# Vertical take-off survey drone

## Who needs it and why
Survey crews who map quarries, farmland and power lines. Multicopters land too soon, and winged drones need a strip. We want an electric fixed-wing survey drone that takes off and lands vertically, with a stabilised camera.

## Flight
- Two hours at 70 km/h, including take-off and landing
- Top speed 100 km/h, altitude to 3,000 m
- Take-off mass 13 kg
- Turns and gusts to 3 g
- Landing load of twice the weight, at worst on one foot

## Camera
- Carries our zoom camera (body 44 x 44 x 76 mm, 230 g) and thermal core (21 x 21 x 16 mm, 22 g)
- Looks in any heading, straight down and 15° above the horizon
- Picture stays level through 35° of bank
- At least 75 mm between camera and ground

## Transport and field use
- Assembled: up to 3.4 m wide, 2 m long, 0.75 m high
- Packed: no piece over 1.6 m
- Two people make it ready in 15 minutes
- A spare wing or tail from stock fits any aircraft
- Autopilot can be started and checked while the propellers have no supply
- Side lights, red left and green right
- −25 to +45 °C, parking in full sun, light rain

## Business
- 40 aircraft a year
- Parts and labour up to €9,000, cameras included
- Tooling up to €5,000 in all

## Maker
A short-run workshop for small aircraft. It cannot laminate, and has no moulding tools.

The designer's answer:

**1. Load cases: assume 15 kg**

An airframe without laminate will probably exceed 13 kg, so I size for 15 kg, or 147 N. At 3 g the wing carries 441 N. A landing puts 294 N on the feet.

**2. Separate rotors for lifting and cruising**

Hovering takes about 3 kW, or 68 A at 44.4 V. A multicopter with the same 22 Ah would fly for 19 minutes. Tilting rotors would save the cruise motor, but put hinges and their drives under lifting loads. I use four fixed lift rotors and a pusher.

- Lift: each rotor needs 147 / (4 cos 10°) = 37 N and gives 60 N, a reserve of 1.6. Torque is 1.35 x 37/60 = 0.83 N m. The motor lasts at 0.7 and peaks at 1.35, so hovering is for minutes only; how many at +45 °C must be measured.
- Cruise: at an estimated glide ratio of 12, drag is 12 N. That is 240 W of thrust power, about 8 A from the battery. The pusher needs about 0.5 N m and lasts at 0.8.

**3. A 3 m wing in two halves**

The wing has 0.77 m². At 70 km/h and 15 kg its lift coefficient is 0.82. A 2 m span with the same chords would need about 1.2, close to stall.

Each half slides on a carbon joiner, 25 x 21 mm and 850 mm long. An 8 mm pin sets incidence and a draw latch holds the wing on. At 3 g the root moment is 116 N m, or 150 MPa in the joiner. Past its end, two 8 x 3 mm carbon caps carry about 106 MPa.

Skins are 1 mm birch plywood with the grain at 45°. For 1.1 m² they weigh about 0.8 kg; printed nylon of 1.2 mm would weigh about 1.3 kg. The root's nose radius is only 5 mm, too tight for this plywood, so nylon strips form the leading edge.

**4. Booms carry rotors and tail**

Two 25 x 22 mm carbon tubes hang under the wings, each on two M5 bolts. Metal bushes take the clamping force past tube and nylon. A 60 N rotor, 297 mm from its bolt, gives 18 N m and about 55 MPa at the drilled or slotted sections.

The rotors lean 10° outward. Their side thrust nearly quadruples the yaw moment and costs 1.5% of lift. The rear discs overlap the trailing edge by 11 mm in plan, so 15 mm spacers raise them further above the wing.

The tail is an inverted V. Its two panels do the work of fin and tailplane, and tie the booms together. Separate fins with a tailplane would need three panels.

**5. Control surfaces that grow with heat**

Over the skin's −35 to +70 °C, a nylon aileron moves up to 2.4 mm each way against its wing at the outer hinge. Only the inner hinge locates it; the outer one floats 3 mm each way.

At 100 km/h and full throw I take 20 N on an aileron, 26 mm behind its hinge: 0.5 N m. The servo gives 0.6 lasting at the surface. The ruddervators are smaller.

**6. A pod around two batteries**

Two six-cell packs lie side by side, 153 mm across in a pod 202 mm wide. They slide into flared collars behind a gate. Their place brings the estimated centre of gravity to 12 mm ahead of the rotors' midpoint.

The motor controllers are 32 mm wide and cannot enter a 22 mm boom bore. They lie on three aluminium belly panels, in the airstream.

**7. A camera ball on three driven axes**

Pan turns endlessly through a slip ring. Direct-drive motors with their own bearings avoid gear play.

| Axis | Needed | Lasting torque |
|---|---|---|
| Pan, at 20° of pitch | about 0.04 N m, mostly from the roll motor behind it | 0.15 N m |
| Roll | 0.018 N m, from the 50 g tilt motor 36 mm off axis | 0.15 N m |
| Tilt | 0.005 N m, for 0.5 kg 1 mm off axis | 0.06 N m |

A brass weight balances tilt, and an idler bearing carries the ball's other side.

**8. Legs that unscrew**

Each leg is a 6 mm blade in a bonded socket. With 294 N on one front foot, bending at the screw holes is about 290 MPa. That would bend 6061-T6, which yields near 275; 7075-T6 yields near 500.

**9. Supply and leads**

All controllers at their limits draw 176 A. The arming plug holds a 200 A fuse. A separate 5 A standby lead feeds the autopilot with that plug out. Behind the 200 A fuse alone, a short in a controller's branch could burn its lead, or blow that fuse and stop all five motors. So each branch has its own 50 A fuse on the power board: it carries the controller's limit of at most 36 A, and blows before a 14 AWG lead burns. In hover, a blown one still drops the aircraft. That stays open: more lift rotors or a parachute would be needed. Until then, can crews keep the ground below clear?

Leads run inside wings and booms. One plug at each wing root and one at each pylon carry signals and motor phases on 40 A contacts. The pitot's twin hose runs to an airspeed sensor in the nose.

**Making**

The tooling limit rules out moulds for the pod and wings, and 40 aircraft a year would not repay them.

- Pod, hatches, nose strips, winglets, root and boom ribs, pylons, tail, control surfaces, fairings and gimbal shells: printed PA12 powder. Hollows need openings for powder, and seats get 0.2 mm for glue. The pod is made in two lengths.
- Skins, thin ribs, webs, battery tray: laser-cut plywood. Skins bend one way only; ribs and webs slot together.
- Belly panels, camera plate, horns, gate and tail brackets: laser-cut 5052; the last two are also bent.
- Motor mounts, bushes, couplings: turned 6061; the lift motors' mounts are also milled flat. Each of these mounts is one piece, bonded and cross-pinned into its tubes; the pins set the lean.
- Leg sockets, saddle nuts, pan arm: milled 6061; the sockets are also broached.
- Legs and equipment decks: routed from 7075 and phenolic laminate.
- Lamp lenses: clear printed resin. Balance weight: sawn brass.
- Power board: four-layer FR4.
- Bought: carbon tube and strip, motors, propellers, servos, packs, electronics, connectors, latches and fasteners.

**Assembly and service**

1. Fit inserts, sockets, tray and pusher; bond the pod's two lengths.
2. After curing, fit legs, belly panels, power board, avionics, gimbal and pack deck.
3. Build each wing on its lower skin, lay the leads, then close it with the upper skin.
4. Bond mounts into booms, plug in the leads, fit the motors.
5. In the field: joiner, wings and latches; two M5 bolts per boom; two M3 screws per tail boom; packs, gate and hatches; arming plug last.

Lift motors unplug inside their mounts, so a change needs no soldering. A leg comes off with two screws.

**Check against the brief**

- Two hours: narrowly missed on the estimate, and to be tested. Cruise takes about 16 Ah, three minutes of hover 3.4 and electronics about 1.5, of 22 Ah. After two hours there would be almost no reserve. The 1.1 Ah left is one minute of hover, and a second landing attempt, at half of those three minutes, takes 1.7 and could end in a fall. So the autopilot must be set to turn home in time to begin its landing with 3.4 Ah, enough for two attempts. That leaves 1 h 56 of cruise at best, or 1 h 59 with take-off and one landing: is that long enough?
- 100 km/h: to be tested. The propeller's pitch gives 34 m/s at 8,000 rpm, against 28.
- 3,000 m: to be tested. At 0.74 of sea-level density the lift coefficient at 70 km/h is 1.1, near stall, and the rotors' reserve 1.2: cruise speed and hover charge there must be worked out. The hollow winglets are vented for the climb.
- 13 kg: missed. The estimate is about 15 kg with leads, the price of an airframe without laminate. Bought-in laminated shells could save weight, but need moulds beyond the tooling limit: can you accept 15 kg?
- 3 g: to be tested. The joiner's 150 MPa and the caps' 106 must be checked against their suppliers' compressive strengths at +70 °C; the glued joints need a load test.
- Landing: to be tested. One such landing leaves the blades below yield; fatigue at their screw holes is still to be calculated, and the nylon around their sockets must be proved.
- Camera units: met; their farthest corner lies 57 mm from the ball's centre, inside a wall at 60 mm.
- View: missed in part. With the wings level the travel is enough, with endless pan, 90° down, 40° up and 40° of roll, but straight ahead and aft the pod blocks the view 15° above the horizon. The legs enter the picture when it looks aft. In a 35° bank the roll's 40° keeps the picture level ahead, and the horizon on the low side lies 35° up, within the tilt's 40°. Straight to that side the zoom camera's line of sight passes under the pod, but through the front rotor's disc, where a stopped blade can cover it. The thermal core sits 33 mm higher in the ball, and looks into the pod there. What pod, front motors and rotors leave clear in a bank has to be worked out; 15° above that horizon takes 50°, which is 10° more than the tilt has, and the pod is in the way. For the blocked views, would it do to level the wings, turn the aircraft and look out between nose and front rotor?
- Camera clearance: met, 87 mm at the worst tilt.
- Assembled size: met, 3.04 x 1.74 x 0.65 m.
- Packed length: met; a wing is 1.37 m.
- 15 minutes: to be tested.
- Spares: to be tested. Jigs set the wing and boom joints, and plugs float 0.6 mm.
- Autopilot check without propellers: met by the standby lead.
- Side lights: met, one in each wing tip.
- Heat, cold and rain: to be tested. Aileron gaps allow for −35 to +70 °C, and the motor cups drain. The packs' charge at −25 °C has to be measured too.
- 40 a year: not shown. No process needs moulds, but the hours for nearly one aircraft a week have to be added up.
- Cost and tooling: not costed. Printed shells, laser-cut plywood and stock carbon sections need no moulds; parts, labour and jigs must be priced against both limits before release.

The model that follows does not yet have a clear camera view in every direction asked for. The aircraft can't be released for survey flights until a hover test has confirmed the landing reserve.

design.py (build123d, millimetres) builds the pieces and their assembly, and ends with product, the parts list, where each made piece names the folder of its shop programs. Its other words: bodies: what moves as one, the first standing still; joins: how the copies of a body hold; joints: a tree, each at 0 in the pose drawn; loops: pins that close a linkage; cables: drawn only; order: each copy with the way it comes from, and how far; show: about six seconds of the product at work; yearly: how many are made in a year; spec: the ratings, loads, sizes and flows of such a product; drives: what moves each axis; tools: tool points with their payload; balances: it walks, flies, swims or balances. Part 1 of 5:

FILE: design.py
"""An electric lift-plus-cruise survey aircraft. X points to the left wing tip, Y aft from the pitot tip, Z up."""

import math
from bisect import bisect
from functools import cache
from itertools import accumulate

from build123d import *


# Here the wing skins are birch plywood, its grain at 45 degrees, and the other shells sintered nylon
GLUE, BOND, LEAD_IN = 0.1, 0.2, 0.4  # bond line under a skin and in a sintered seat; chamfer of a bore
FLUSH_M3 = (3.2, 6.75)  # hole and countersink for ISO 10642 M3

# Pod. Rows: station, half width, keel, crown, height of the widest line
POD_ROWS = [(70, 0, 227, 227, 227), (85, 21, 217, 246, 230), (110, 37, 212, 269, 235), (160, 58, 207, 302, 247), (230, 76, 203, 333, 263),
            (320, 90, 201, 351, 280), (420, 98, 200, 358, 294), (540, 101, 200, 362, 303), (700, 101, 200, 367, 305), (850, 99, 200, 362, 303),
            (950, 91, 201, 359, 299), (1030, 72, 214, 349, 294), (1075, 53, 236, 335, 290), (1105, 37, 254, 322, 288), (1135, 0, 288, 288, 288)]
POD_FULLNESS = (2.3, 3.2)  # above and below the widest line; 2 is an ellipse
# Shoulder, round the wing root from the trailing edge over the top: angle, bearing on the pod's side outline, reach of the blend
SHOULDER_ROWS = [(-40, -42, 26), (0, 4, 24), (40, 42, 62), (90, 73, 150), (130, 108, 210), (180, 175, 270), (230, 243, 90), (270, 282, 40),
                 (320, 318, 26), (360, 364, 24), (400, 402, 62)]
POD_WALL, ROOT_WALL, FRAME_T = 1.6, 3, 3
NOSE_Y, POD_END_Y = 74, 1105
SEAM_Y, SEAM_T = 545, 4  # the pod is made in two lengths, bonded and filled
SEAM_DOWELS, DOWEL_HOLE = [(x, 230) for x in (55, -55)], 4.3
FRONT_HATCH = [(0, 86), (17, 104), (34, 160), (48, 240), (56, 340), (57, 440), (45, 500), (0, 520)]  # half of the outline
REAR_HATCH = [(0, 808), (42, 813), (54, 840), (55, 920), (53, 995), (40, 1025), (0, 1032)]
HATCH_SCREW_Y = (97, 503, 821, 1019)
HATCH_GAP, HATCH_LEDGE, HATCH_PAD = 0.5, 6, 3.2
NAIL_NOTCH = (16, 10, 3.5)  # under the front hatch's rear edge
PITOT_Z, PITOT_D, PITOT_L, BUSH_D, BUSH_NOSE, BUSH_SHANK = 226, 6, 104, 10, 16, 16

# Equipment in the pod
TRAY_Z, TRAY_T, TRAY_Y, DECK_T = 257, 3, 487, 2
VOLTS = 44.4  # two packs of six cells
PACK, PACK_X, PACK_Y, PACK_Z = (74, 195, 62), 39.5, 601, TRAY_Z + TRAY_T  # here they bring the centre of gravity to 738, a ninth of the chord ahead of the neutral point
PACK_ROOM, PACK_FLARE, PACK_POCKET = 4.5, (12, 3), 15  # above and outside the packs in both collars; length and spread of their mouths; their depth
PACK_GUIDE = (PACK_X + PACK[0] / 2 + PACK_ROOM, PACK_Z + PACK[2] + PACK_ROOM)
PACK_WEDGE, PACK_STRIP = (4.2, 8), (50, 12, 6)  # thickness and taper of the wedge between the packs; the half-round foam strips that take up their room
PACK_DECK, PACK_DECK_HOLES = (90, 300), [(34, 385), (-34, 385), (0, 306)]  # width and front edge; its screws
GATE, GATE_T, GATE_CORNER, GATE_PAD, PAD_SQUEEZE = (80, 48, 22), 2, 5, (76, 14, 3), 1  # width, foot, height
GATE_SCREWS, GATE_HOLE = (44, 466), 5.3  # pitch and station of its thumb screws
POWER_PLUG, POWER_PLUG_NOSE, PACK_PLUG_Z, PLUG_PINS = (30, 14, 20), (24, 10, 10), 34, 7  # QS8
DUCT_X, DUCT_Z = 91, 290  # where the packs' leads pass the frames
NOSE_DECK, NOSE_DECK_Y, NOSE_DECK_Z, NOSE_DECK_HOLES = (66, 58), 212, 242, (54, 46)
BOARD, BOARD_Y, BOARD_Z, BOARD_HOLES, BOARD_T = (92, 148), 912, 224, (80, 136), 1.6
BOARD_TERMINALS = [(-11, -64.5), (11, -64.5)]  # M8, plus and minus
TERMINAL_PINS, TERMINAL_HOLE = GridLocations(2.54, 2.54, 6, 6).locations, 1.475  # where each is pressed in
BOARD_OUTLETS, OUTLET_PINS = {"left": [(39, -48), (39, -28)], "right": [(-39, -48), (-39, -28)], "pusher": [(-39, -8)]}, 7.2  # XT60
BRANCH_FUSE, BRANCH_FUSE_Y, FUSE_PINS = (10.3, 38), range(-44, 9, 13), (2, 15)  # diameter and length; one for each outlet; its pins' diameter and distance from its middle
BOARD_PORTS = {"standby": (-28, -66), "payload": (38, -8), "power A": (-16, 65), "power B": (-2, 65), "servos": (12, 65)}  # JST VH for standby, else Micro-Fit 3.0
STANDOFF_L, DECK_END_Y, DECK_SLOT_Y = 60, 996, 939
MODEM, MODEM_HOLES, MODEM_Y = (56, 42, 13), (49, 35), 973
SPREADER, SPREADER_HOLES, SPREADER_WINDOW, SPREADER_Z = (74, 96, 2), (60, 84), (66, 72), 201.2  # in the belly
SPREADER_Y = (648, 798, 900)  # under the front rotors' controllers, the rear rotors', and the pusher's with the video transmitter
ESC, VIDEO, UNIT_GAP = (56, 32, 12), (44, 36, 12), 2  # two lie across each panel
ARMING_Y, ARMING_WELL, LIDAR_Y, T_ANTENNA_Y = 726, (80, 36, 21), 572, 962
FUSE_X, FUSE_BODY, FUSE_CAP = 28, (12.5, 33), (15, 2.5)  # holder of the standby fuse, in the same well
AUTOPILOT, AUTOPILOT_Y, PAD_T = (44, 74, 24), 886, 3
GNSS_D, AIRSPEED, AIRSPEED_Y = 44, (24, 18, 9), 205

# Wing. Sections: thickness and camber as parts of the chord, half thickness of the trailing edge
WING_FOIL, TAIL_FOIL, FIN_FOIL = (0.12, 0.04, 1.05), (0.10, 0, 0.5), (0.075, 0, 0.5)
ROOT_X, TE_Y, TE_Z, DIHEDRAL, INCIDENCE = 168, 923, 312, 0.85, 4.7
ROOT_CHORD, TIP_CHORD, PANEL = 313, 192, 1325
SKIN_T, RIB_T, ROOT_RIB_T, BOOM_RIB_T, REAR_SPAR_T = 1, 3, 8, 26, 5
SKIN_AT, RIB_AT, NOSE_WALL, NOSE_LAP, NOSE_STRIPS = 0.04, 0.08, 1.2, 1, 3  # skins and ribs begin at these parts of the chord; between them the skins lap the nose strips
RIB_X = (120, 360, 467.5, 690, 875, 1062.5, 1195)
SPAR_AT, SPAR_X, CAP = 0.415, (ROOT_RIB_T + 1, 1308), (8, 3)
DOUBLER, SPAR_CHEEK = RIB_T + CAP[0] + 2 * GLUE, 30  # how far the second web lies behind the first, and the root rib's cheeks reach along both
WEB_HOLES = (525, 765)  # for the servo's and the antenna's leads
JOINER_Y, JOINER_Z, JOINER_D, JOINER_L, SLEEVE_D = 700, 342.5, 25, 850, 27
PIN_Y, PIN_Z, PIN_D, PIN_L = 852, 326.5, 8, 40
PLUG_Y, PLUG_Z, PLUG_TILT, PLUG_L = 795, 334, 7.7, 12
# Plugs of wing (D-sub shell 5) and boom (Datamate Mix-Tek): width and length of flange, body and the plug's shroud, and the pitch of the holes
WING_SHELL, BOOM_SHELL = ((15.4, 66.9), (13.4, 55.3), (11.1, 52.8), 61.1), ((8, 44), (6, 32), (5, 30), 39)
PLUG_FLANGE = (3.3, 4.3)  # from the mating plane
FLOAT = 0.6  # how far the float bushes let a plug shift to find its socket
LATCH_AT, LATCH_HOLES, KEEPER_HOLES = 0.375, [(0, 17), (0, 56)], [(4.5, -18), (-4.5, -18)]
AILERON_AT, AILERON_BAY, AILERON_HINGES, AILERON_THROW = 0.68, (469, 1061), (550, 980), 20
# From -35 to +70 C a nylon aileron moves 2.4 against its wing at the outer hinge, and 2.8 at its outer end: only the inner hinge locates it
AILERON_GAPS, HINGE_FLOAT = (1.5, 4), 3
AILERON_X = (AILERON_BAY[0] + AILERON_GAPS[0], AILERON_BAY[1] - AILERON_GAPS[1])
TIP_ROWS = [(0, 0, 1), (9, 1, 0.98), (17, 3.5, 0.85), (22, 8, 0.6), (25, 15, 0.3)]  # past the panel, nose set back, thickness left
FIN_X, FIN_H, FIN_CHORDS, FIN_RAKE, TIP_SPIGOT = 1346, 200, (120, 70), 10, 15
FIN_BLEND = [(-111, 2), (-100, 7), (-80, 10), (-55, 9), (-32, 6), (-12, 2.5)]  # along the chord, and radius between fin and wing
FIN_WALL, FIN_HOLLOW = 1, (0.16, 0.72)
FIN_VENT, FIN_VENT_AT = 3, (-70, 7.5)  # lets the plugged fin breathe into the wing as the aircraft climbs
LAMP, LAMP_AT, LAMP_LEAD, LENS_SCREW_Y, LENS_GRIP = (35, 9), (1345, -139, 6), 18, 30, 2
ROD_X, ROD_Y, ROD_D, ROD_L, SMA_D, SMA_FLANGE = 803, -151, 9, 158, 6.35, 12  # SMA: 1/4-36

# Booms and rotors
BOOM_X, BOOM_Z, BOOM_D, BOOM_BORE = 415, 300, 25, 22
ROTOR_Y, CANT = (373, 1127), 10
NACELLE_ROWS = [(0, 39, 13.5, 2.6), (15, 37.5, 13.5, 2.6), (30, 32.5, 13.3, 2.5), (45, 24, 13, 2.3), (60, 17, 12.8, 2.1), (75, 13.2, 12.6, 2), (87, 12.5, 12.5, 2)]
NACELLE_NOSE = [(-74, 1.5, 1.2, 2), (-72, 6, 4.2, 2), (-66, 12.5, 8, 2.1), (-56, 19, 10.6, 2.2), (-44, 26, 12.2, 2.4), (-30, 33, 13.1, 2.5), (-15, 37.5, 13.5, 2.6)]
NACELLE_L, NACELLE_WALL, CUP_D = NACELLE_ROWS[-1][0], 1.2, 55
# Here an aluminium mount carries motor and tail, and shows as a black flat above and below its nylon fairing
BARREL_R, BARREL_ARC, BARREL_FLATS, BARREL_FILLET = 31, 45, (-12.5, 11), 3
MOTOR_FLOOR = (-7, -4)  # front, rear
CUP_VENTS, NECK_START, SEAL, SEAL_AT = (47, 6), 19, (21, 6), 28.5  # circle and size of the holes for water and air; from the motor's axis to the neck's bore and its seal
PHASE_D, PHASE_PITCH, PHASE_Z = 2.4, 3.2, -4.5  # the motor's three leads where they pass the seal, under the rim of its bell
MOTOR_PLUG, MOTOR_PLUG_AT, MOTOR_POLES, PLUG_SLEEVE = (13, 30), 50, 3.4, (12.5, 20, 6)  # their MT60 in the neck, the radius of its poles, and its foam sleeve
BYPASS_Y, BYPASS_Z, BYPASS_D = 42, 5.8, 5  # where the tail's lead leaves the necks to pass round the rear mount
MOTOR_D, MOTOR_H, MOTOR_PCD, PROP_HOLES, HUB_D, HUB_H, SPACER_H = 52, 30, 25, 12, 22, 7, 15
# Blades: radius, chord, angle, thickness as a part of the chord, height of the leading edge
LIFT_BLADE = [(6, 17, 6, 0.28, 4.2), (22, 21, 15, 0.2, 4.8), (42, 31, 20, 0.12, 5.5), (65, 37, 18, 0.09, 5.5), (100, 34, 13, 0.08, 5.2),
              (140, 27, 10, 0.08, 5), (180, 19, 8, 0.08, 4.8), (205, 12, 7, 0.09, 4.6), (215, 5, 6, 0.14, 4.4)]
PUSHER_BLADE = [(8, 22, 38, 0.45, 15.5), (30, 23, 38, 0.3, 16), (60, 29, 33, 0.17, 17), (95, 35, 23, 0.12, 16), (130, 36, 17, 0.1, 14.5),
                (165, 31, 14, 0.09, 13), (192, 23, 12, 0.09, 11.5), (208, 14, 11, 0.1, 10.5), (214, 6, 10, 0.15, 9.7)]
SPIGOT_D, SPIGOT_L, SPIGOT_IN, SPIGOT_BORE = BOOM_BORE - 0.1, 95, 50, 19
CROSS_PIN, CROSS_HOLE, CROSS_PIN_IN = (3, 24), 3.1, 22  # one in each bonded joint of boom and tail, along the motors' axes: it sets cant and slope
BOLT_Y, BOLT_SEAT_Z, BOLT_L = (670, 830), (351.5, 336.5), (70, 55)
BUSH_TUBE, WING_BUSH, WING_BUSH_FLANGE, WING_BUSH_WEB = (8, 5.5), (11, 14), (14, 2), 3  # round the bolts
KEY_Y, KEY_D, KEY_Z = (725, 740), 6, 333  # a peg on the left and on the right pylon, so that neither boom goes on the other wing
PYLON_Y, PYLON_W, SADDLE = (640, 862), 20, (18, 12, 6.5)
PAINT_T = 0.08  # on the skin, where the pylon bears
BOOM_PLUG_Y, BOOM_PLUG_Z, BOOM_PLUG_L, BOOM_SOCKET_L = 794.5, 324, 9, 9
BOOM_PASS = (-22, -14)  # where the leads that go on toward the tip pass the boom's socket
BOOM_SLOT, LANE = (14.6, 38), 5.7  # where the leads enter the boom, and pass its bolts and pins
COLLAR_Y, COLLAR_L, COLLAR_D, COUPLING_D, COUPLING_SCREWS = 1276, 34, 26, 20, (14, 27)
COUPLING_SHANK = (SPIGOT_BORE - 0.1, 15, 40)  # diameter, bore, length
SLEEVE_Y, SLEEVE_TAPER_Y = 1482, 1636

# Tail
APEX_Z, TAIL_TE_Y, TAIL_CHORDS, TAIL_WALL = 645, (1700, 1741), (205, 112), 1.0
TAIL_L, TAIL_SLOPE = math.hypot(BOOM_X, APEX_Z - BOOM_Z), math.degrees(math.atan2(APEX_Z - BOOM_Z, BOOM_X))
TAIL_WEB_AT, TAIL_WEB_X, APEX_RIB_L = 0.3, 100, 12
RUDDER_AT, RUDDER_X, RUDDER_HINGES, RUDDER_THROW = 0.64, (21, 510), (92, 461), 25
APEX_Y, BRACKET, BRACKET_HOLES, EAR_H = 1667, (42, 9, 1.5), 14, 11
TAIL_END = TAIL_L - EAR_H

# Hinges, servos and links, the same on all four surfaces
HINGE_DEPTH, HINGE_GAP, HINGE_W, LEAF_L, LEAF_T, LEAF_DROOP, SURFACE_WALL = 1.5, 2.3, 20, 16, 0.8, 15, 0.9
KNUCKLE_D, OUTER_KNUCKLE, HINGE_PIN, HINGE_BORES = 4, 4, 2, (2.05, 2.1)  # the ailerons' outer hinges: the pin is bonded in the first bore, and runs in the second
OUTER_LEAF_T = 1.4  # their sintered leaves are thicker than the moulded ones, for their narrow necks carry half the aileron's load
SURFACE_POSTS = 9
ARM_L, HORN_Y, HORN_H, HORN_T, HORN_FOOT = 17, 10, 21, 2.5, 14
COVER_X, COVER_Y, COVER_T, SHAFT_Z, LUG_Y = (-40, 9), (-31, 17), 1.5, 6.5, (-25, 11)
SERVO_LEAD = (-34, -14, 9)  # where it leaves the case, seen from the cover
COVER_HOLES = [(x, y) for x in (-37.2, 6.2) for y in (-26, 12)]
AILERON_LINK, RUDDER_LINK = (625, 103, -20.5, -1.2), (75, 66, -15, 0)  # station, length, cover below the hinge, its tilt

# Pusher
PUSHER_Z, FIREWALL_Y, MOUNT_D, MOUNT_RIM, MOUNT_T, PUSHER_PCD = 288, 1083, 58, 64, 3, 30
MOUNT_VENTS = (42, 10)  # circle and size of the holes for cooling air and leads
PUSHER_D, PUSHER_L, PUSHER_HUB = 50, 54, (30, 18)

# Legs
LEG_W, LEG_FOOT_W, LEG_IN, LEG_SCREWS = 35, 23, 40, [(x, -14) for x in (8.5, -8.5)]
LEG_T = 6
FRONT_LEG_AT, SPLAY = (69, 513, 209.5), 38.7
REAR_LEG_AT, RAKE = (0, 1034, 213), 15
LEG_FRAMES, LEG_KEEL_T, LEG_DECK_Y, LEG_DECK_Z, LEG_DECK_T = (1010, 1046), 4, 998, 255, 2  # round the rear leg's pocket
LEG_DECK_HOLES = [(48, 1029), (32, 1062)]  # let the powder out of the cells under that deck
LEG_EDGE = 0.3  # the blades' edges are broken on both faces
SOLE = (14, LEG_T, 2)
SOCKET_W, SOCKET_WALL, SOCKET_BACK, SOCKET_OUT, LEG_COLLAR = 40, 3.5, 1.5, 20, 8  # its walls lie under the screws' heads and under their nuts
LEG_PLAY, LEG_SHORT = 0.2, 2  # of the blade in its socket; it ends clear of the glue on the pocket's floor
SOCKET_FACES = (-LEG_T / 2 - LEG_PLAY - SOCKET_BACK, LEG_T / 2 + SOCKET_WALL)
SOCKET_HOLE, SOCKET_CSK = 4.2, 9  # ISO 10642 M4

# Camera gimbal
BALL_Y, BALL_Z, BALL_R, BALL_HALF, BALL_WALL, BALL_SPLIT = 385, 155, 62, 43, 1.6, 22
FACE_Y, LENS_Y, LENS_Z, LENS_D, THERMAL_Z, THERMAL_D = -53, -57, -12, 42, 21, 14
CHEEK_X, CHEEK_T, BAND_R, BAND_H, CAP_R = 44, 4, (63, 67), 28, 64.5
ROLL_Y, PAN_Z = 71, 73
# Past the controller's range, a peg behind each end of the yoke meets the pan arm, so that a hand can't wind up the leads in the roll motor's shaft
ROLL_STOP, STOP_PEG, STOP_Z = 60, (7, 40, 63), 41  # the angle; the peg's diameter and ends; the height at which it meets the arm's side
ARM_W, ARM_T, ARM_Z, ARM_END, ARM_BEND, ARM_SLOPE, ARM_CORNER, ARM_GROOVE = 25, 4, 34.5, 13, 48, 60, 12, (4, 2)
BIG_MOTOR, SMALL_MOTOR = (42, 23, 20), (35, 16, 15)  # diameter, length, screw circle
IDLER_SEAT, IDLER_BOSS = (21.03, 5), 4  # bearing 6801, bonded
IDLER_BORE, IDLER_FLANGE, IDLER_PCD = 21.6, 34, 28  # the bearing passes through the cheek on its pin
CAP_POST, CAP_GRIP, TAPPING_HOLE = 3, 2, 2.7  # the last clears an ST2.2 screw between two sintered pieces
RIM_LAND = 1  # left at the rims of cheeks and caps, where a sintered edge would crumble
BACK_SPIGOT, BACK_SLOT, BACK_POST_Z = (5, 1.5), 1, 42  # the upper spigot locates the ball's back; the lower one's seat is this much longer than wide
WELL_R, WELL_Z, DAMPER_AT, DAMPER_H, CAMERA_PLATE_T = 74, 236, 32, 15, 2.5
GIMBAL_BOX, GIMBAL_BOX_Y, ZOOM_HALF = (40, 22, 9), 22, 22
CAMERA_WEB = 2  # ties each of the zoom camera's two posts to the ball's round wall, so that its lens hangs clear in the barrel
BALANCE, BALANCE_AT = (16, 35), (36.5, 32.5)  # brings the ball's centre of mass onto the tilt axis

CUT, KEEP, HERE = Mode.SUBTRACT, Mode.INTERSECT, Location()
X, Y, Z = Vector(1, 0, 0), Vector(0, 1, 0), Vector(0, 0, 1)
ALONG_X, ALONG_Y = Rot(0, 90, 0), Rot(-90, 0, 0)  # turn a feature's Z onto X or Y


# ---------------------------------------------------------------- Features and places

def sin(degrees):
    return math.sin(math.radians(degrees))


def cos(degrees):
    return math.cos(math.radians(degrees))


def tan(degrees):
    return math.tan(math.radians(degrees))


def both_ways(half):
    return -half, half


def corners(width, length):
    return [(x * width / 2, y * length / 2) for y in (-1, 1) for x in (1, -1)]


def circle_of(diameter, count=4, start=45):
    return [Rot(0, 0, start + 360 * k / count) * Pos(diameter / 2, 0, 0) for k in range(count)]


def place(origin, z, x=X):
    """A place with this Z, and its X as near to x as may be."""
    z = Vector(z).normalized()
    return Plane(origin=origin, z_dir=z, x_dir=Vector(x) - z * z.dot(Vector(x))).location


def spot(at, x=0, y=0, z=0):
    return (at * Pos(x, y, z)).position


def way(at, x=0, y=0, z=0):
    return spot(at, x, y, z) - at.position


def up(places, height):
    return [at * Pos(0, 0, height) for at in places]


def flip(v):
    return Vector(-v.X, v.Y, v.Z)


def opposite(at):
    """The same place on the other side of the aircraft, for a mirrored piece or one that is symmetric about its own YZ plane."""
    return place(flip(at.position), flip(way(at, z=1)), -flip(way(at, x=1)))


def pair(*places):
    """Each place on the left, then on the right."""
    return [p for at in places for p in ((at, opposite(at)) if at.position.X > 0 else (opposite(at), at))]


def block(xs, ys, zs, *places, mode=Mode.ADD):
    solid = Solid.make_box(xs[1] - xs[0], ys[1] - ys[0], zs[1] - zs[0], Plane(origin=(xs[0], ys[0], zs[0])))
    add([at * solid for at in places or [HERE]], mode=mode)


def boss(d, z0, z1, *places, mode=Mode.ADD):
    solid = Solid.make_cylinder(d / 2, z1 - z0, Plane(origin=(0, 0, z0)))
    add([at * solid for at in places or [HERE]], mode=mode)


def bore(d, z0, z1, *places):
    boss(d, z0, z1, *places, mode=CUT)


def turn(profile, *places, mode=Mode.ADD):
    """Revolves a closed profile of (radius, z)."""
    solid = Solid.revolve(Face(Wire.make_polygon([(r, 0, z) for r, z in profile])), 360, Axis.Z)
    add([at * solid for at in places or [HERE]], mode=mode)


def countersink(d, across, depth, *places, mode=CUT):
    turn([(0, 1), (across / 2, 1), (across / 2, 0), (d / 2, (d - across) / 2), (d / 2, -depth), (0, -depth)], *places, mode=mode)


def seat(d, depth, *places, mode=CUT):
    """A bore with a lead-in, from z = 0 downward."""
    countersink(d, d + 2 * LEAD_IN, depth, *places, mode=mode)


def prism(outline, z0, z1, at=HERE):
    face = outline if isinstance(outline, Face) else Face(Wire.make_polygon([(x, y, 0) for x, y in outline]))
    return at * Solid.extrude(Pos(0, 0, z0) * face, (0, 0, z1 - z0))


def rounded(xs, ys, radius):
    face = Pos(sum(xs) / 2, sum(ys) / 2) * Face.make_rect(xs[1] - xs[0], ys[1] - ys[0])
    return face.fillet_2d(radius, face.vertices())


def mirrored(shape):
    with BuildPart() as other:
        add(shape)
        mirror(about=Plane.YZ, mode=Mode.REPLACE)
    return other.part


def smooth(xs, ys, x):
    """The value at x of a curve that passes through the given ones and never overshoots them."""
    def slope(i):
        rates = [(ys[j + 1] - ys[j]) / (xs[j + 1] - xs[j]) for j in (i - 1, i) if 0 <= j < len(xs) - 1]
        return 2 * rates[0] * rates[-1] / (rates[0] + rates[-1]) if rates[0] * rates[-1] > 0 else 0
    k = min(max(bisect(xs, x) - 1, 0), len(xs) - 2)
    h = xs[k + 1] - xs[k]
    t = (x - xs[k]) / h
    return (1 + 2 * t) * (1 - t) ** 2 * ys[k] + t * (1 - t) ** 2 * h * slope(k) + t * t * (3 - 2 * t) * ys[k + 1] + t * t * (t - 1) * h * slope(k + 1)


def curve(points, closed=False):
    return Edge.make_spline(points, periodic=closed, parameters=list(range(len(points) + closed)))


# ---------------------------------------------------------------- Aerofoils

def foil(t, chord, shape, inset=0):
    """A point of a NACA four-digit section whose trailing edge is the origin; t runs from -1 (lower edge) over 0 (nose) to 1."""
    if inset:
        along = (foil(t + 1e-4, chord, shape) - foil(t - 1e-4, chord, shape)).normalized()
        return foil(t, chord, shape) + along.cross(X) * inset
    thick, camber, edge = shape
    u = t * t
    half = 5 * thick * chord * (0.2969 * abs(t) - 0.126 * u - 0.3516 * u ** 2 + 0.2843 * u ** 3 - 0.1036 * u ** 4) + edge * u
    line = camber * chord * ((0.8 * u - u * u) / 0.16 if u < 0.4 else (0.2 + 0.8 * u - u * u) / 0.36)
    return Vector(0, (u - 1) * chord, line + (half if t > 0 else -half))


def section(chord, shape, inset=0, start=0, end=1, steps=12):
    """The closed outline between two parts of the chord."""
    ts = [start ** 0.5 + (end ** 0.5 - start ** 0.5) * k / steps for k in range(steps + 1)]
    upper, lower = [foil(t, chord, shape, inset) for t in ts], [foil(-t, chord, shape, inset) for t in reversed(ts)]
    sides = [curve(lower), Edge.make_line(lower[-1], upper[0]), curve(upper)] if start else [curve(lower + upper[1:])]
    return Wire([*sides, Edge.make_line(upper[-1], lower[0])])


def wing_chord(x):
    return ROOT_CHORD + (TIP_CHORD - ROOT_CHORD) * x / PANEL


def wing_point(x, part, side=1, inset=0):
    return foil(side * part ** 0.5, wing_chord(x), WING_FOIL, inset) + X * x


def wing_body(x0, x1, inset=0, start=0, end=1):
    return Solid.make_loft([Pos(x, 0, 0) * section(wing_chord(x), WING_FOIL, inset, start, end) for x in (x0, x1)], ruled=True)


def tail_chord(x):
    return TAIL_CHORDS[0] + (TAIL_CHORDS[1] - TAIL_CHORDS[0]) * x / TAIL_L


def tail_edge(x):
    return Vector(x, TAIL_TE_Y[0] + (TAIL_TE_Y[1] - TAIL_TE_Y[0]) * x / TAIL_L, 0)


def tail_point(x, part):
    return tail_edge(x) + foil(part ** 0.5, tail_chord(x), TAIL_FOIL)


def tail_body(x0, x1, inset=0, start=0, end=1):
    return Solid.make_loft([Pos(tail_edge(x)) * section(tail_chord(x), TAIL_FOIL, inset, start, end) for x in (x0, x1)], ruled=True)


def on_wing(part, side, x=0):
    """A place on the wing's skin: Z out of it, Y toward the tip."""
    span = wing_point(PANEL, part, side) - wing_point(0, part, side)
    normal = span.cross(wing_point(0, part + 0.001, side) - wing_point(0, part - 0.001, side)) * side
    return place(wing_point(x, part, side), normal, span.cross(normal))


def over(point, side):
    """The place on the skin above or below a point of the wing."""
    return on_wing(1 + point.Y / wing_chord(point.X), side, point.X)


# ---------------------------------------------------------------- Where things lie

WING = Pos(ROOT_X, TE_Y, TE_Z) * Rot(0, -DIHEDRAL, 0) * Rot(-INCIDENCE, 0, 0)  # left wing: X along the span from the root's trailing edge
IN_WING = WING.inverse()
TAIL = Pos(-BOOM_X, 0, BOOM_Z) * Rot(0, -TAIL_SLOPE, 0)  # right tail panel: X from the boom to the apex, Z outward
JOINER = Pos(0, JOINER_Y, JOINER_Z) * ALONG_X
WING_PIN = Pos(ROOT_X, PIN_Y, PIN_Z) * ALONG_X
ROOT_PLUG = Pos(ROOT_X - (PLUG_Z - TE_Z) * tan(DIHEDRAL), PLUG_Y, PLUG_Z) * Rot(-PLUG_TILT, 0, 0) * ALONG_X
BOOM_PLUG = Pos(BOOM_X, BOOM_PLUG_Y, BOOM_PLUG_Z)
LATCH = on_wing(LATCH_AT, 1)
KEEPER = LATCH * Pos(0, 0, 0.8)  # on a pad of the pod
SPAR_LINE = wing_point(PANEL, SPAR_AT) - wing_point(0, SPAR_AT)
SPAR = place((0, wing_point(0, SPAR_AT).Y, 0), Z, SPAR_LINE.cross(Z))  # X toward the nose, Y toward the tip
SLEEVE_ROOT = IN_WING * JOINER * Pos(0, 0, ROOT_X)
JOINER_WEB = place((0, SLEEVE_ROOT.position.Y, 0), Z, way(SLEEVE_ROOT, z=1).cross(Z)) * Pos((SLEEVE_D + RIB_T) / 2 + GLUE, 0, 0)
BOOM_RIB_X = round(spot(IN_WING, BOOM_X, JOINER_Y, JOINER_Z).X)
BOLTS = [Pos(BOOM_X, y, z) for y, z in zip(BOLT_Y, BOLT_SEAT_Z)]
LAMP_SEAT = Pos(LAMP_AT) * ALONG_X
LENS_SCREWS = [Pos(0, y, LENS_GRIP) for y in both_ways(LENS_SCREW_Y)]
ROD = over(Vector(ROD_X, ROD_Y), -1)
NACELLES = [Pos(BOOM_X, y, BOOM_Z) * Rot(0, CANT, 0) for y in ROTOR_Y]
MOTORS = pair(*(at * Pos(0, 0, z) for at, z in zip(NACELLES, MOTOR_FLOOR)))  # front left, front right, rear left, rear right
HUBS = [at * Pos(0, 0, MOTOR_H + (SPACER_H if k > 1 else 0)) for k, at in enumerate(MOTORS)]
PROP_SCREWS = [Pos(0, y, 0) for y in both_ways(PROP_HOLES / 2)]
BOOM = Pos(BOOM_X, 0, BOOM_Z) * ALONG_Y  # Z is the station along the left boom, -Y is up
CANTED, UPRIGHT = BOOM * Rot(0, 0, CANT), Rot(90, 0, 0)  # the same with -Y along the motors' axes; turns a feature's Z onto -Y
BOOM_ENDS = (ROTOR_Y[0] + NACELLE_L, ROTOR_Y[1] - NACELLE_L)
STUB_Y, TAIL_BOOM_Y = ROTOR_Y[1] + NACELLE_L, COLLAR_Y + COLLAR_L
SPIGOT_Y, NECK_END = SLEEVE_Y + SPIGOT_IN - SPIGOT_L, NACELLE_L + SPIGOT_L - SPIGOT_IN
CROSS_PIN_Y = [y + run * CROSS_PIN_IN for y, run in zip((*BOOM_ENDS, COLLAR_Y, TAIL_BOOM_Y, SLEEVE_Y, SLEEVE_Y), (1, -1, -1, 1, -1, 1))]
NECKS = [at * Rot(0, 0, angle) for at, angle in zip(NACELLES, (0, 180))]  # Y into the neck that holds the motor's plugs
MOTOR_PLUGS = [at * Pos(0, MOTOR_PLUG_AT) * ALONG_Y for at in NECKS]
COUPLING_HOLES = [Pos(0, 0, z) * UPRIGHT for z in COUPLING_SCREWS]
APEX = Pos(0, APEX_Y, APEX_Z)
BRACKET_SEAT = Pos(TAIL_END, APEX_Y, 0) * ALONG_X
BRACKET_SCREWS = [Pos(0, y, 0) for y in both_ways(BRACKET_HOLES / 2)]
BRACKETS = [Pos(0, APEX_Y, 0) * Rot(0, 0, angle) * Pos(0, -APEX_Y, 0) * TAIL * BRACKET_SEAT for angle in (180, 0)]
PUSHER = Pos(0, FIREWALL_Y, PUSHER_Z) * ALONG_Y
FRONT_LEGS = pair(place(FRONT_LEG_AT, (-sin(SPLAY), 0, cos(SPLAY)), -Y))  # Z up the leg, Y through the blade
REAR_LEG = place(REAR_LEG_AT, (0, -sin(RAKE), cos(RAKE)), -Y)
LEGS = [*FRONT_LEGS, REAR_LEG]
FRONT_LEG_L, REAR_LEG_L = (FRONT_LEG_AT[2] - LEG_T / 2 * sin(SPLAY)) / cos(SPLAY) - SOLE[2], (REAR_LEG_AT[2] - SOLE[2]) / cos(RAKE)
SOLES = [*(at * Rot(180, 0, 0) for at in up(FRONT_LEGS, -FRONT_LEG_L)), place(spot(REAR_LEG, z=-REAR_LEG_L), -Z, Y)]
LEG_HOLES = [Pos(x, SOCKET_FACES[1], z) * ALONG_Y for x, z in LEG_SCREWS]
PITOT = Pos(0, NOSE_Y, PITOT_Z) * ALONG_Y
DOWELS = [Pos(x, SEAM_Y, z) * ALONG_Y for x, z in SEAM_DOWELS]
NOSE_POSTS = [Pos(x, NOSE_DECK_Y + y, NOSE_DECK_Z) for x, y in corners(*NOSE_DECK_HOLES)]
BOARD_POSTS = [Pos(x, BOARD_Y + y, BOARD_Z) for x, y in corners(*BOARD_HOLES)]
BRANCH_FUSES = [Pos(0, BOARD_Y + y, BOARD_Z + BOARD_T) for y in BRANCH_FUSE_Y]
SPREADERS = [Pos(0, y, SPREADER_Z) for y in SPREADER_Y]
LIFT_ESCS = [at * Pos(0, y, SPREADER[2]) for at in SPREADERS[:2] for y in both_ways((ESC[1] + UNIT_GAP) / 2)]  # in the order of the motors
PUSHER_ESC, TRANSMITTER = (SPREADERS[2] * Pos(0, run * (other[1] + UNIT_GAP) / 2, SPREADER[2]) for run, other in ((1, VIDEO), (-1, ESC)))
SPREADER_SCREWS = [Pos(x, y) * Rot(180, 0, 0) for x, y in corners(*SPREADER_HOLES)]
SPREADER_POSTS = [at * Pos(0, 0, SPREADER[2]) * hole for at in SPREADERS for hole in SPREADER_SCREWS]
PACK_DECK_POSTS = [Pos(x, y, PACK_Z - DECK_T) for x, y in PACK_DECK_HOLES]
GATE_POSTS = [Pos(x, GATE_SCREWS[1], PACK_Z - DECK_T) for x in both_ways(GATE_SCREWS[0] / 2)]
DECK_Z = BOARD_Z + BOARD_T + STANDOFF_L
MODEM_SCREWS = [Pos(x, MODEM_Y + y, DECK_Z) for x, y in corners(*MODEM_HOLES)]
PACKS, (PACK_FRONT, PACK_BACK) = pair(Pos(PACK_X, PACK_Y, PACK_Z)), (PACK_Y + y for y in both_ways(PACK[1] / 2))
PACK_STRIPS = [at for y in (SEAM_Y, PACK_BACK) for at in pair(place((PACK_X, y - PACK_POCKET / 2, PACK_GUIDE[1]), -Z),
                                                              place((PACK_GUIDE[0], y - PACK_POCKET / 2, PACK_Z + PACK[2] / 2), -X, Z))]
GATE_Y = PACK_FRONT - GATE_PAD[2] + PAD_SQUEEZE
KEEL_Z = min(row[2] for row in POD_ROWS)
ARMING, LIDAR = Pos(0, ARMING_Y, KEEL_Z + ARMING_WELL[2]), Pos(0, LIDAR_Y, KEEL_Z)
FUSE = ARMING * Pos(FUSE_X, 0)
BALL = Pos(0, BALL_Y, BALL_Z)
DAMPERS = [Pos(x, BALL_Y + y, WELL_Z) for x, y in corners(2 * DAMPER_AT, 2 * DAMPER_AT)]
SLIP_RING = BALL * Pos(0, 0, PAN_Z + BIG_MOTOR[1])
PAN_MOTOR = Pos(0, 0, PAN_Z)  # gimbal motors: the rotor's face, with Z toward the stator
ROLL_MOTOR = Pos(0, ROLL_Y, 0) * ALONG_Y
TILT_MOTOR = Pos(CHEEK_X - SMALL_MOTOR[1], 0, 0) * ALONG_X
IDLER = Pos(-CHEEK_X - CHEEK_T - IDLER_BOSS, 0, 0) * ALONG_X
CHEEKS, CAP_SCREWS = [ALONG_X, Rot(0, -90, 0)], up(circle_of(60, 2, 0), CHEEK_X + CHEEK_T + CAP_POST)
IDLER_SCREWS = circle_of(IDLER_PCD, 2, 90)
BACK_SCREWS = [Pos(0, BALL_SPLIT, z) * ALONG_Y for z in both_ways(47)]
CAMERA_SCREWS = [Pos(-ZOOM_HALF, y, LENS_Z - 8) * Rot(0, -90, 0) for y in (-20, 8)]
BALANCE_SEAT = Pos(0, *BALANCE_AT) * ALONG_X


class Surface:
    """The hinge line, servo bay and link of an aileron or ruddervator, in its panel's coordinates."""

    def __init__(self, point, part, ends, hinges, throw, link):
        station, self.link, depth, tilt = link
        start, along = point(0, part) - Z * HINGE_DEPTH, (point(100, part) - point(0, part)).normalized()
        self.line = place(start, along.cross(Z.cross(along)), along)  # X along the hinge, Y aft, Z toward the hinged skin
        self.throw, self.ends = throw, [x / along.X for x in ends]
        self.hinges = [self.line * Pos(x / along.X, 0, 0) for x in hinges]
        ball = self.line * Pos(station / along.X, HORN_Y, depth + SHAFT_Z - ARM_L)
        self.horn = ball * Pos(-HORN_T / 2, 0, 0)
        self.balls = [at * ALONG_X for at in (ball * Pos(0, -self.link, 0), ball)]
        self.cover = ball * Pos(0, -self.link, 0) * Rot(tilt, 0, 0) * Pos(0, 0, ARM_L - SHAFT_Z)  # its outer face, under the servo's shaft
        self.servo = self.cover * Pos(0, 0, SHAFT_Z) * ALONG_X
        self.screws = [self.cover * Pos(x, y, 0) * Rot(180, 0, 0) for x, y in COVER_HOLES]


AILERON = Surface(wing_point, AILERON_AT, AILERON_X, AILERON_HINGES, AILERON_THROW, AILERON_LINK)
RUDDER = Surface(tail_point, RUDDER_AT, RUDDER_X, RUDDER_HINGES, RUDDER_THROW, RUDDER_LINK)


def on_surfaces(places):
    """Left and right aileron, left and right ruddervator: the places that places(surface) gives on each."""
    return [p for panel, surface in ((WING, AILERON), (TAIL, RUDDER)) for side in (0, 1) for p in pair(*(panel * at for at in places(surface)))[side::2]]


# ---------------------------------------------------------------- Pod

@cache
def pod_rows(inset):
    """The rows' columns, moved in by inset; stations as angles from nose to tail, which rounds both ends."""
    first, last = POD_ROWS[0], POD_ROWS[-1]
    rows = [(first[0] + 1.6 * inset, *first[1:])]
    for a, row, b in zip(POD_ROWS, POD_ROWS[1:], POD_ROWS[2:]):
        w, low, high = (inset * math.hypot(1, (b[i] - a[i]) / (b[0] - a[0])) for i in (1, 2, 3))
        rows.append((row[0], row[1] - w, row[2] + low, row[3] - high, row[4]))
    ys, *columns = zip(*rows, (last[0] - inset, *last[1:]))
    return ys[0], ys[-1], [math.acos(1 - 2 * (y - ys[0]) / (ys[-1] - ys[0])) for y in ys], columns


def pod_row(y, inset=0):
    y0, y1, angles, columns = pod_rows(inset)
    return [smooth(angles, column, math.acos(min(max(1 - 2 * (y - y0) / (y1 - y0), -1), 1))) for column in columns]


def pod_side(p, q, inset):
    """A point of the pod's left side. The side is mapped on a disc: p from nose to tail, q from keel to crown."""
    y0, y1 = pod_rows(inset)[:2]
    y = y0 + (y1 - y0) * (p + 1) / 2
    half, keel, crown, mid = pod_row(y, inset)
    up = min(max(q / max(1 - p * p, 1e-12) ** 0.5, -1), 1)
    out = (1 - up * up) ** 0.5
    n, high = (POD_FULLNESS[0], crown - mid) if up > 0 else (POD_FULLNESS[1], mid - keel)
    swell = (out ** n + abs(up) ** n) ** (-1 / n)
    return Vector(half * out * swell, y, mid + high * up * swell)


def shoulder_line(angle, inset, steps=15):
    """Points from one point of the wing root, down the blend and over the pod's side, to the centre plane."""
    part = ((1 + cos(angle)) / 2) ** 1.25
    edge = min(1, 12 * (1 - part) ** 0.5)  # closes the trailing edge
    root = foil(math.copysign((part * (0.9 if inset else 1)) ** 0.5, 180 - angle), ROOT_CHORD, (*WING_FOIL[:2], WING_FOIL[2] * edge), inset)
    if inset:
        middle = foil(0.9 ** 0.5, ROOT_CHORD, (0, WING_FOIL[1], 0)).Z
        root = Vector(-ROOT_WALL, root.Y, middle + (root.Z - middle) * edge)
    root = spot(WING, *root)
    y0, y1 = pod_rows(inset)[:2]
    _, _, crown, mid = pod_row(root.Y, inset)
    p, up = 2 * (root.Y - y0) / (y1 - y0) - 1, (root.Z - mid) / (crown - mid)
    q = up / math.hypot(up, (1 - abs(up) ** POD_FULLNESS[0]) ** (1 / POD_FULLNESS[0])) * (1 - p * p) ** 0.5
    angles, *columns = zip(*SHOULDER_ROWS)
    bearing, reach = (smooth(angles, column, angle) for column in columns)

    def side(s):
        return pod_side(p + (cos(bearing) - p) * sin(s), q + (sin(bearing) - q) * sin(s), inset)

    marks = range(0, 91, 2)
    fine = [side(s) for s in marks]
    run = [0, *accumulate((b - a).length for a, b in zip(fine, fine[1:]))]
    share, points = min(reach / run[-1], 1), []
    for k in range(steps + 1):
        gone = share * (k / steps) ** 2 + (1 - share) * (k / steps) ** 3.5
        point = side(smooth(run, marks, gone * run[-1]))
        blend = max(1 - (gone / share) ** 0.5, 0) ** 2
        points.append(Vector(point.X + (root.X - point.X) * blend if k < steps else 0, point.Y, point.Z))
    return points


@cache
def pod_body(inset=0):
    """Pod and shoulders as one loft from the left wing root to the right."""
    left = list(zip(*(shoulder_line(angle, inset) for angle in range(0, 360, 5))))
    loops = [list(loop) for loop in left] + [[flip(p) for p in loop] for loop in left[-2::-1]]
    return Solid.make_loft([Wire([curve(loop, closed=True)]) for loop in loops])


def on_crown(y):
    return place((0, y, pod_row(y)[2]), (0, pod_row(y - 1)[2] - pod_row(y + 1)[2], 2))


HATCH_SEATS = [on_crown(y) for y in HATCH_SCREW_Y]
T_ANTENNA = on_crown(T_ANTENNA_Y)


def hatch_prism(outline, grow, floor):
    """The hatch's outline, wider by grow, from the height floor upward."""
    points = [Vector(x, y) for x, y in outline] + [Vector(-x, y) for x, y in outline[-2:0:-1]]
    edge = Edge.make_spline(points, periodic=True)
    grown = [edge.position_at(k / 60) + edge.tangent_at(k / 60).cross(Z) * grow for k in range(60)]
    return prism(Face(Wire([curve(grown, closed=True)])), floor, 400)


HATCHES = {"front": (FRONT_HATCH, 238, HATCH_SEATS[:2]), "rear": (REAR_HATCH, 300, HATCH_SEATS[2:])}  # outline, a height below it, screw seats


def pod_length(y0, y1, inset=0):
    return pod_body(inset) & Solid.make_box(400, y1 - y0, 300, Plane(origin=(-200, y0, 150)))


def pod_frame(y, thickness, *windows):
    """A frame across the pod, with windows of (half width, bottom, top)."""
    face = Pos(0, 290) * Face.make_rect(400, 240)
    for half, z0, z1 in windows:
        face = face.cut(rounded(both_ways(half), (z0, z1), 3)).faces()[0]
    return prism(face, -y - thickness, -y, Rot(90, 0, 0))


def hollowed(outside, room):
    """The shell between two bodies that both end on the seam's plane."""
    ends, walls = [], []
    for face in outside.faces() + room.faces():
        (ends if face.geom_type == GeomType.PLANE and abs(face.center().Y - SEAM_Y) < 1e-4 and abs(face.normal_at().Y) > 0.99 else walls).append(face)
    return Solid(Shell([*walls, Face(ends[0].outer_wire(), [face.outer_wire() for face in ends[1:]])]))


def under_hatch(which, grow, depth):
    """All that lies within the hatch's outline, down to this depth below its inner face."""
    outline, floor, _ = HATCHES[which]
    return hatch_prism(outline, grow, floor) - Pos(0, 0, -depth) * pod_body(POD_WALL)


def hatch_opening(which):
    outline, floor, seats = HATCHES[which]
    lands = [Solid.make_box(200, 60, 300, Plane(origin=(-100, at.position.Y + shift, 150))) for at, shift in zip(seats, (-46, -11))]
    under_packs = Solid.make_box(200, PACK_BACK - PACK_DECK[1], PACK_Z, Plane(origin=(-100, PACK_DECK[1] - 5, 0)))
    add(hatch_prism(outline, -HATCH_LEDGE, floor + 12).cut(*lands, under_packs))
    boss(15, -HATCH_PAD, 1, *seats)
    boss(5, -10, 0, *seats)  # heat-set inserts M4


def leg_pocket(*legs, wall=BOND, zs=(-SOCKET_OUT, LEG_IN)):
    add([prism(rounded(both_ways(SOCKET_W / 2 + wall), (SOCKET_FACES[0] - wall, SOCKET_FACES[1] + wall), wall), *zs, at) for at in legs])


def pack_guide(y, length, wedge_y):
    """A collar round both packs from y aft, with a flared mouth ahead of it, and from wedge_y on a wedge that parts them."""
    (half, top), (lead, spread) = PACK_GUIDE, PACK_FLARE
    for wall, mode in ((2, Mode.ADD), (0, CUT)):
        rings = [Wire.make_polygon([(side * (half + wall + grow), station, z) for side, z in zip((1, 1, -1, -1), (low, high, high, low))])
                 for station, grow in ((y - lead, spread), (y, 0), (y + length, 0)) for low, high in [(TRAY_Z - wall, top + wall + grow)]]
        add(Solid.make_loft(rings, ruled=True), mode=mode)
    thick, taper = PACK_WEDGE
    wedge = [(0.5, wedge_y), (thick / 2, wedge_y + taper), (thick / 2, y + length)]
    add(prism(wedge + [(-x, station) for x, station in wedge[::-1]], PACK_Z + 20, top + 1))


def lead_duct():
    block((DUCT_X - 4.5, DUCT_X + 4.5), (TRAY_Y - 1, PACK_BACK + FRAME_T + 1), (DUCT_Z - 9, DUCT_Z + 9), mode=CUT)


def arming_well(wall, roof):
    add(prism(rounded(*(both_ways(size / 2 + wall) for size in ARMING_WELL[:2]), 10 + wall), -ARMING_WELL[2] - 2, roof, ARMING))


def rear_leg_braces():
    """Two frames, a keel and a deck box the leg's pocket in, and tie it to both sides and to the pusher's ring."""
    start, deck = LEG_DECK_Y, (LEG_DECK_Z - LEG_DECK_T, LEG_DECK_Z)
    add([pod_frame(y, FRAME_T, (42, LEG_DECK_Z + 3, 400)) for y in LEG_FRAMES])
    add(prism([(start - 10, 190), (start + 2, deck[0] + 1), (POD_END_Y, deck[0] + 1), (POD_END_Y, 190)], *both_ways(LEG_KEEL_T / 2), Plane.YZ.location))
    block(both_ways(100), (start, POD_END_Y), deck)
    bore(12, deck[0] - 0.5, deck[1] + 1, *pair(*(Pos(at) for at in LEG_DECK_HOLES)))


SEAM_WINDOWS = [(45, 333, 349), (36, 214, 250)]  # for cooling air, for the leads
NAIL_SEAT = on_crown(FRONT_HATCH[-1][1] + 1)

@cache
def make_pod_nose():
    with BuildPart() as frames:
        add([pod_frame(300, FRAME_T, (70, 236, 400)), pod_frame(TRAY_Y, FRAME_T, (36, 238, 252), (88, TRAY_Z, 400)),
             pod_frame(SEAM_Y - SEAM_T, SEAM_T + 1, *SEAM_WINDOWS)])
        pack_guide(SEAM_Y - PACK_POCKET, PACK_POCKET + 1, SEAM_Y - SEAM_T - PACK_WEDGE[1])
        lead_duct()
        boss(2 * (WELL_R + POD_WALL), 190, WELL_Z, Pos(0, BALL_Y))
        block(both_ways(32), (SOCKET_FACES[0] - 3.5, SOCKET_FACES[1] + 3.5), (-15, LEG_IN + 3), *FRONT_LEGS)
        block(both_ways(FRONT_LEG_AT[0] - 6), both_ways(4), (-20, 26), Pos(0, *FRONT_LEG_AT[1:]))  # ties both legs together
        boss(8, -60, 0, *NOSE_POSTS, *PACK_DECK_POSTS)
        boss(13, -12, 0, *GATE_POSTS)
        block(both_ways(1.5), (-4, TRAY_Y - GATE_SCREWS[1] - 0.5), (-60, 0), *GATE_POSTS)
        block(both_ways(1.5), (0, TRAY_Y + FRAME_T - GATE_SCREWS[1]), (-60, -2), *GATE_POSTS)
        boss(9, -9, 0, *DOWELS)
        boss(20, -6, 2, *HATCH_SEATS[:2])
        boss(11, -12, -5, *HATCH_SEATS[:2])
        block(*(both_ways(size / 2 + 2) for size in NAIL_NOTCH[:2]), (-NAIL_NOTCH[2] - 2, 2), NAIL_SEAT)
    with BuildPart() as room:
        add(pod_length(NOSE_Y + BUSH_SHANK + 2, SEAM_Y, POD_WALL))
        add(under_hatch("front", 2, 2.6), mode=CUT)
        add(frames.part, mode=CUT)
    with BuildPart() as collars:
        leg_pocket(*FRONT_LEGS, wall=3, zs=(-LEG_COLLAR, 12))
    with BuildPart() as outside:
        add(pod_length(NOSE_Y, SEAM_Y))
        add(collars.part)
        add(under_hatch("front", 0, 0.2), mode=CUT)
    with BuildPart() as openings:
        boss(2 * WELL_R, 190, WELL_Z - 2, Pos(0, BALL_Y))
        bore(9, -6, 0, *DAMPERS)
        boss(BIG_MOTOR[0] + 10, WELL_Z - 3, WELL_Z + 1, Pos(0, BALL_Y))  # also the inlet for cooling air
        hatch_opening("front")
        leg_pocket(*FRONT_LEGS)
        add(prism(rounded(*(both_ways(size / 2) for size in NAIL_NOTCH[:2]), 4), -NAIL_NOTCH[2], 2, NAIL_SEAT))
        boss(4, -7, 1, *DAMPERS, *NOSE_POSTS, *PACK_DECK_POSTS)  # heat-set inserts M3
        boss(6, -9.5, 1, *GATE_POSTS)  # heat-set inserts M5
        seat(DOWEL_HOLE, 6.5, *DOWELS, mode=Mode.ADD)
        boss(BUSH_D + 2 * BOND, -1, BUSH_SHANK + 6, PITOT)
    with BuildPart() as nose:
        add(hollowed(outside.part, room.part))
        add(openings.part, mode=CUT)
    return nose.part


@cache
def make_pod_centre():
    keepers, roots = pair(WING * KEEPER), pair(ROOT_PLUG)
    with BuildPart() as frames:
        pack_guide(PACK_BACK - PACK_POCKET, PACK_POCKET + 1, PACK_BACK - PACK_POCKET - 4)
        add([pod_frame(SEAM_Y - 1, SEAM_T + 1, *SEAM_WINDOWS), pod_frame(PACK_BACK, FRAME_T, (66, 266, 314), (55, 212, 248)),
             pod_frame(PIN_Y - FRAME_T / 2, FRAME_T, (78, 220, 400))])
        rear_leg_braces()
        block(both_ways(PACK_GUIDE[0] + 1), (SEAM_Y - 2, SEAM_Y + SEAM_T + 1), (TRAY_Z, PACK_GUIDE[1] + 1), mode=CUT)
        lead_duct()
        boss(SLEEVE_D + 5, ROOT_X - 22, ROOT_X, JOINER, JOINER * Rot(180, 0, 0))
        boss(PIN_D + 5, -PIN_L / 2 - 2, 0, *pair(WING_PIN))
        block(*(both_ways(size / 2 + 2) for size in WING_SHELL[0]), (1 - PLUG_L, 0), *roots)
        block(both_ways(10), (-24, 0), (-10, 2), *keepers)
        leg_pocket(REAR_LEG, wall=3, zs=(-15, LEG_IN + 3))
        boss(8, -30, 0, *BOARD_POSTS)
        block(*(both_ways(size / 2 + 2) for size in SPREADER[:2]), (-10, SPREADER[2] + 2.5), *SPREADERS)
        boss(8, -8.5, 0, *SPREADER_POSTS)
        boss(9, 0, 9, *DOWELS)
        arming_well(POD_WALL, 2)
        boss(FUSE_BODY[0] + 5, 0, 12, FUSE)
        block(*(both_ways(size / 2 + 3) for size in POWER_PLUG[:2]), (0, POWER_PLUG[2]), ARMING)
        block(both_ways(12), both_ways(20.5), (-2, 12), LIDAR)
        boss(20, -6, 2, *HATCH_SEATS[2:])
        boss(11, -12, -5, *HATCH_SEATS[2:])
    with BuildPart() as room:
        add(pod_length(SEAM_Y, FIREWALL_Y + 2, POD_WALL))
        add(under_hatch("rear", 2, 2.6), mode=CUT)
        add(frames.part, mode=CUT)
    with BuildPart() as outside:
        add(pod_length(SEAM_Y, POD_END_Y))
        block(both_ways(9), (-23.5, -2.5), (-3, 0), *keepers)
        add(under_hatch("rear", 0, 0.2), mode=CUT)
    with BuildPart() as openings:
        hatch_opening("rear")
        boss(SLEEVE_D + 2 * BOND, -200, 200, JOINER)
        seat(PIN_D + 0.3, PIN_L / 2 + 4, *up(pair(WING_PIN), -0.4), mode=Mode.ADD)
        plug_pocket(WING_SHELL, PLUG_L, *(at * Rot(180, 0, 0) for at in roots), mode=Mode.ADD)
        boss(2.3, -11, 1, *(at * Pos(x, y) for at in keepers for x, y in KEEPER_HOLES))
        leg_pocket(REAR_LEG)
        boss(4, -7, 1, *BOARD_POSTS, *SPREADER_POSTS)  # heat-set inserts M3
        add([prism(rounded(*(both_ways(size / 2 + 0.3) for size in SPREADER[:2]), 6), -10, SPREADER[2], at) for at in SPREADERS])
        block(*(both_ways(size / 2) for size in SPREADER_WINDOW), (0, 10), *SPREADERS)
        seat(DOWEL_HOLE, 6.5, *(at * Rot(180, 0, 0) for at in DOWELS), mode=Mode.ADD)
        arming_well(0, 0)  # sinks the arming plug, with room for a gloved finger at each end
        boss(FUSE_BODY[0] + 2 * BOND, -1, 13, FUSE)
        block(*(both_ways(size / 2 + BOND) for size in POWER_PLUG[:2]), (-1, POWER_PLUG[2] + 1), ARMING)  # QS8 socket
        block(both_ways(9.5 + BOND), both_ways(18 + BOND), (-2, 13), LIDAR)
        boss(MOUNT_D + 2 * BOND, -MOUNT_T - 3, 30, PUSHER)
    with BuildPart() as centre:
        add(hollowed(outside.part, room.part))
        add(openings.part, mode=CUT)
    return centre.part


def plug_holes(shell):
    """Where a plug's screws bear on its flange."""
    return [Pos(0, y, PLUG_FLANGE[0]) * Rot(180, 0, 0) for y in both_ways(shell[3] / 2)]


def plug_pocket(shell, length, *places, floats=False, mode=CUT):
    """For one half of a connector, on the floor of a recess: a socket is bonded, a plug floats on two screws."""
    play = FLOAT if floats else BOND
    block(*(both_ways(size / 2 + play) for size in shell[1]), (0, length + 2), *places, mode=mode)
    block(*(both_ways(size / 2 + play) for size in shell[0]), (-3, PLUG_FLANGE[1]), *places, mode=mode)
    if floats:
        bore(1.8, -9, 0, *(at * hole for at in places for hole in plug_holes(shell)))


def hatch(which):
    outline, floor, seats = HATCHES[which]
    with BuildPart() as lid:
        add(hatch_prism(outline, -HATCH_GAP, floor) & pod_body())
        add(pod_body(POD_WALL), mode=CUT)
        boss(10, -HATCH_PAD, 0.2, *seats)
        bore(5, -5, 1, *seats)
        if which == "rear":
            countersink(5, SOCKET_CSK, 3, seats[1] * Pos(0, 0, 0.2))
            boss(28, -2, 0.2, T_ANTENNA)
            bore(6.5, -4, 1, T_ANTENNA)
    return lid.part


def make_front_hatch():
    return hatch("front")


def make_rear_hatch():
    return hatch("rear")


def make_pitot_bush():
    with BuildPart() as bush:
        turn([(PITOT_D / 2 + 0.05, -BUSH_NOSE), (4, -BUSH_NOSE), (6, 0), (BUSH_D / 2, 0), (BUSH_D / 2, BUSH_SHANK - 0.5),
              (BUSH_D / 2 - 0.5, BUSH_SHANK), (PITOT_D / 2 + 0.05, BUSH_SHANK)])
    return bush.part


def make_battery_tray():
    half, length = PACK_X + PACK[0] / 2, PACK_BACK - TRAY_Y - 0.5
    with BuildPart() as tray:
        with BuildSketch():
            with Locations((0, TRAY_Y + length / 2 - PACK_Y)):
                RectangleRounded(2 * half, length, 3)
            with Locations(*((x, y) for x in both_ways(PACK_X) for y in (-75, -25, 14, 53))):
                RectangleRounded(44, 26, 8, mode=CUT)
        extrude(amount=TRAY_T)
    return tray.part


def make_pack_deck():
    """Level with the tray: a pack is set down on it and slid aft, clear of the gimbal's screws and leads."""
    width, front = PACK_DECK
    with BuildPart() as deck:
        with BuildSketch():
            add(rounded(both_ways(width / 2), (front, TRAY_Y - 0.5), 8))
            with Locations(*((at.position.X, at.position.Y) for at in GATE_POSTS)):
                Circle(GATE_HOLE / 2, mode=CUT)
        extrude(amount=DECK_T)
        countersink(*FLUSH_M3, DECK_T, *(Pos(x, y, DECK_T) for x, y in PACK_DECK_HOLES))
    return deck.part


def make_pack_gate():
    """Stops both packs in front, and presses them into their pocket through its pad; the origin is under its padded face."""
    (width, foot, height), t = GATE, GATE_T
    with BuildPart() as gate:
        with BuildSketch(Plane.YZ):
            add(rounded((-2 * foot, 0), (0, 2 * height), 2 * t))
            add(rounded((t - 2 * foot, -t), (t, 2 * height - t), t), mode=CUT)
        extrude(amount=width / 2, both=True)
        add(prism(rounded(both_ways(width / 2), (-foot, foot), GATE_CORNER), -1, 2 * height), mode=KEEP)
        add(prism(rounded(both_ways(width / 2), (-height, height), GATE_CORNER), -foot, foot, ALONG_Y), mode=KEEP)
        bore(GATE_HOLE, -1, t + 1, *(Pos(at.position.X, at.position.Y - GATE_Y) for at in GATE_POSTS))
    return gate.part


def make_nose_deck():
    with BuildPart() as deck:
        with BuildSketch():
            RectangleRounded(*NOSE_DECK, 5)
            with Locations(*corners(*NOSE_DECK_HOLES)):
                Circle(1.7, mode=CUT)
        extrude(amount=DECK_T)
    return deck.part


def make_avionics_deck():
    front = -BOARD[1] / 2
    with BuildPart() as deck:
        with BuildSketch():
            with Locations((0, (front + DECK_END_Y - BOARD_Y) / 2)):
                RectangleRounded(BOARD[0], DECK_END_Y - BOARD_Y - front, 6)
            with Locations(*corners(*BOARD_HOLES), *((x, y + MODEM_Y - BOARD_Y) for x, y in corners(*MODEM_HOLES))):
                Circle(1.7, mode=CUT)
            with Locations((0, DECK_SLOT_Y - BOARD_Y)):
                SlotOverall(50, 16, mode=CUT)
        extrude(amount=DECK_T)
    return deck.part


def make_heat_spreader():
    """A panel of the belly, in the airstream; it comes off with the two units that it cools."""
    with BuildPart() as plate:
        with BuildSketch():
            RectangleRounded(*SPREADER[:2], 6)
        extrude(amount=SPREADER[2])
        bore(3.4, -SPREADER[2], 0, *SPREADER_SCREWS)
    return plate.part


def make_power_board():
    with BuildPart() as board:
        with BuildSketch():
            Rectangle(*BOARD)
            with Locations(*corners(*BOARD_HOLES)):
                Circle(1.6, mode=CUT)
            with Locations(*BOARD_TERMINALS), Locations(*TERMINAL_PINS):
                Circle(TERMINAL_HOLE / 2, mode=CUT)
            with Locations(*((x, y) for x in both_ways(FUSE_PINS[1]) for y in BRANCH_FUSE_Y)):
                Circle(FUSE_PINS[0] / 2 + 0.15, mode=CUT)
        extrude(amount=BOARD_T)
    return board.part
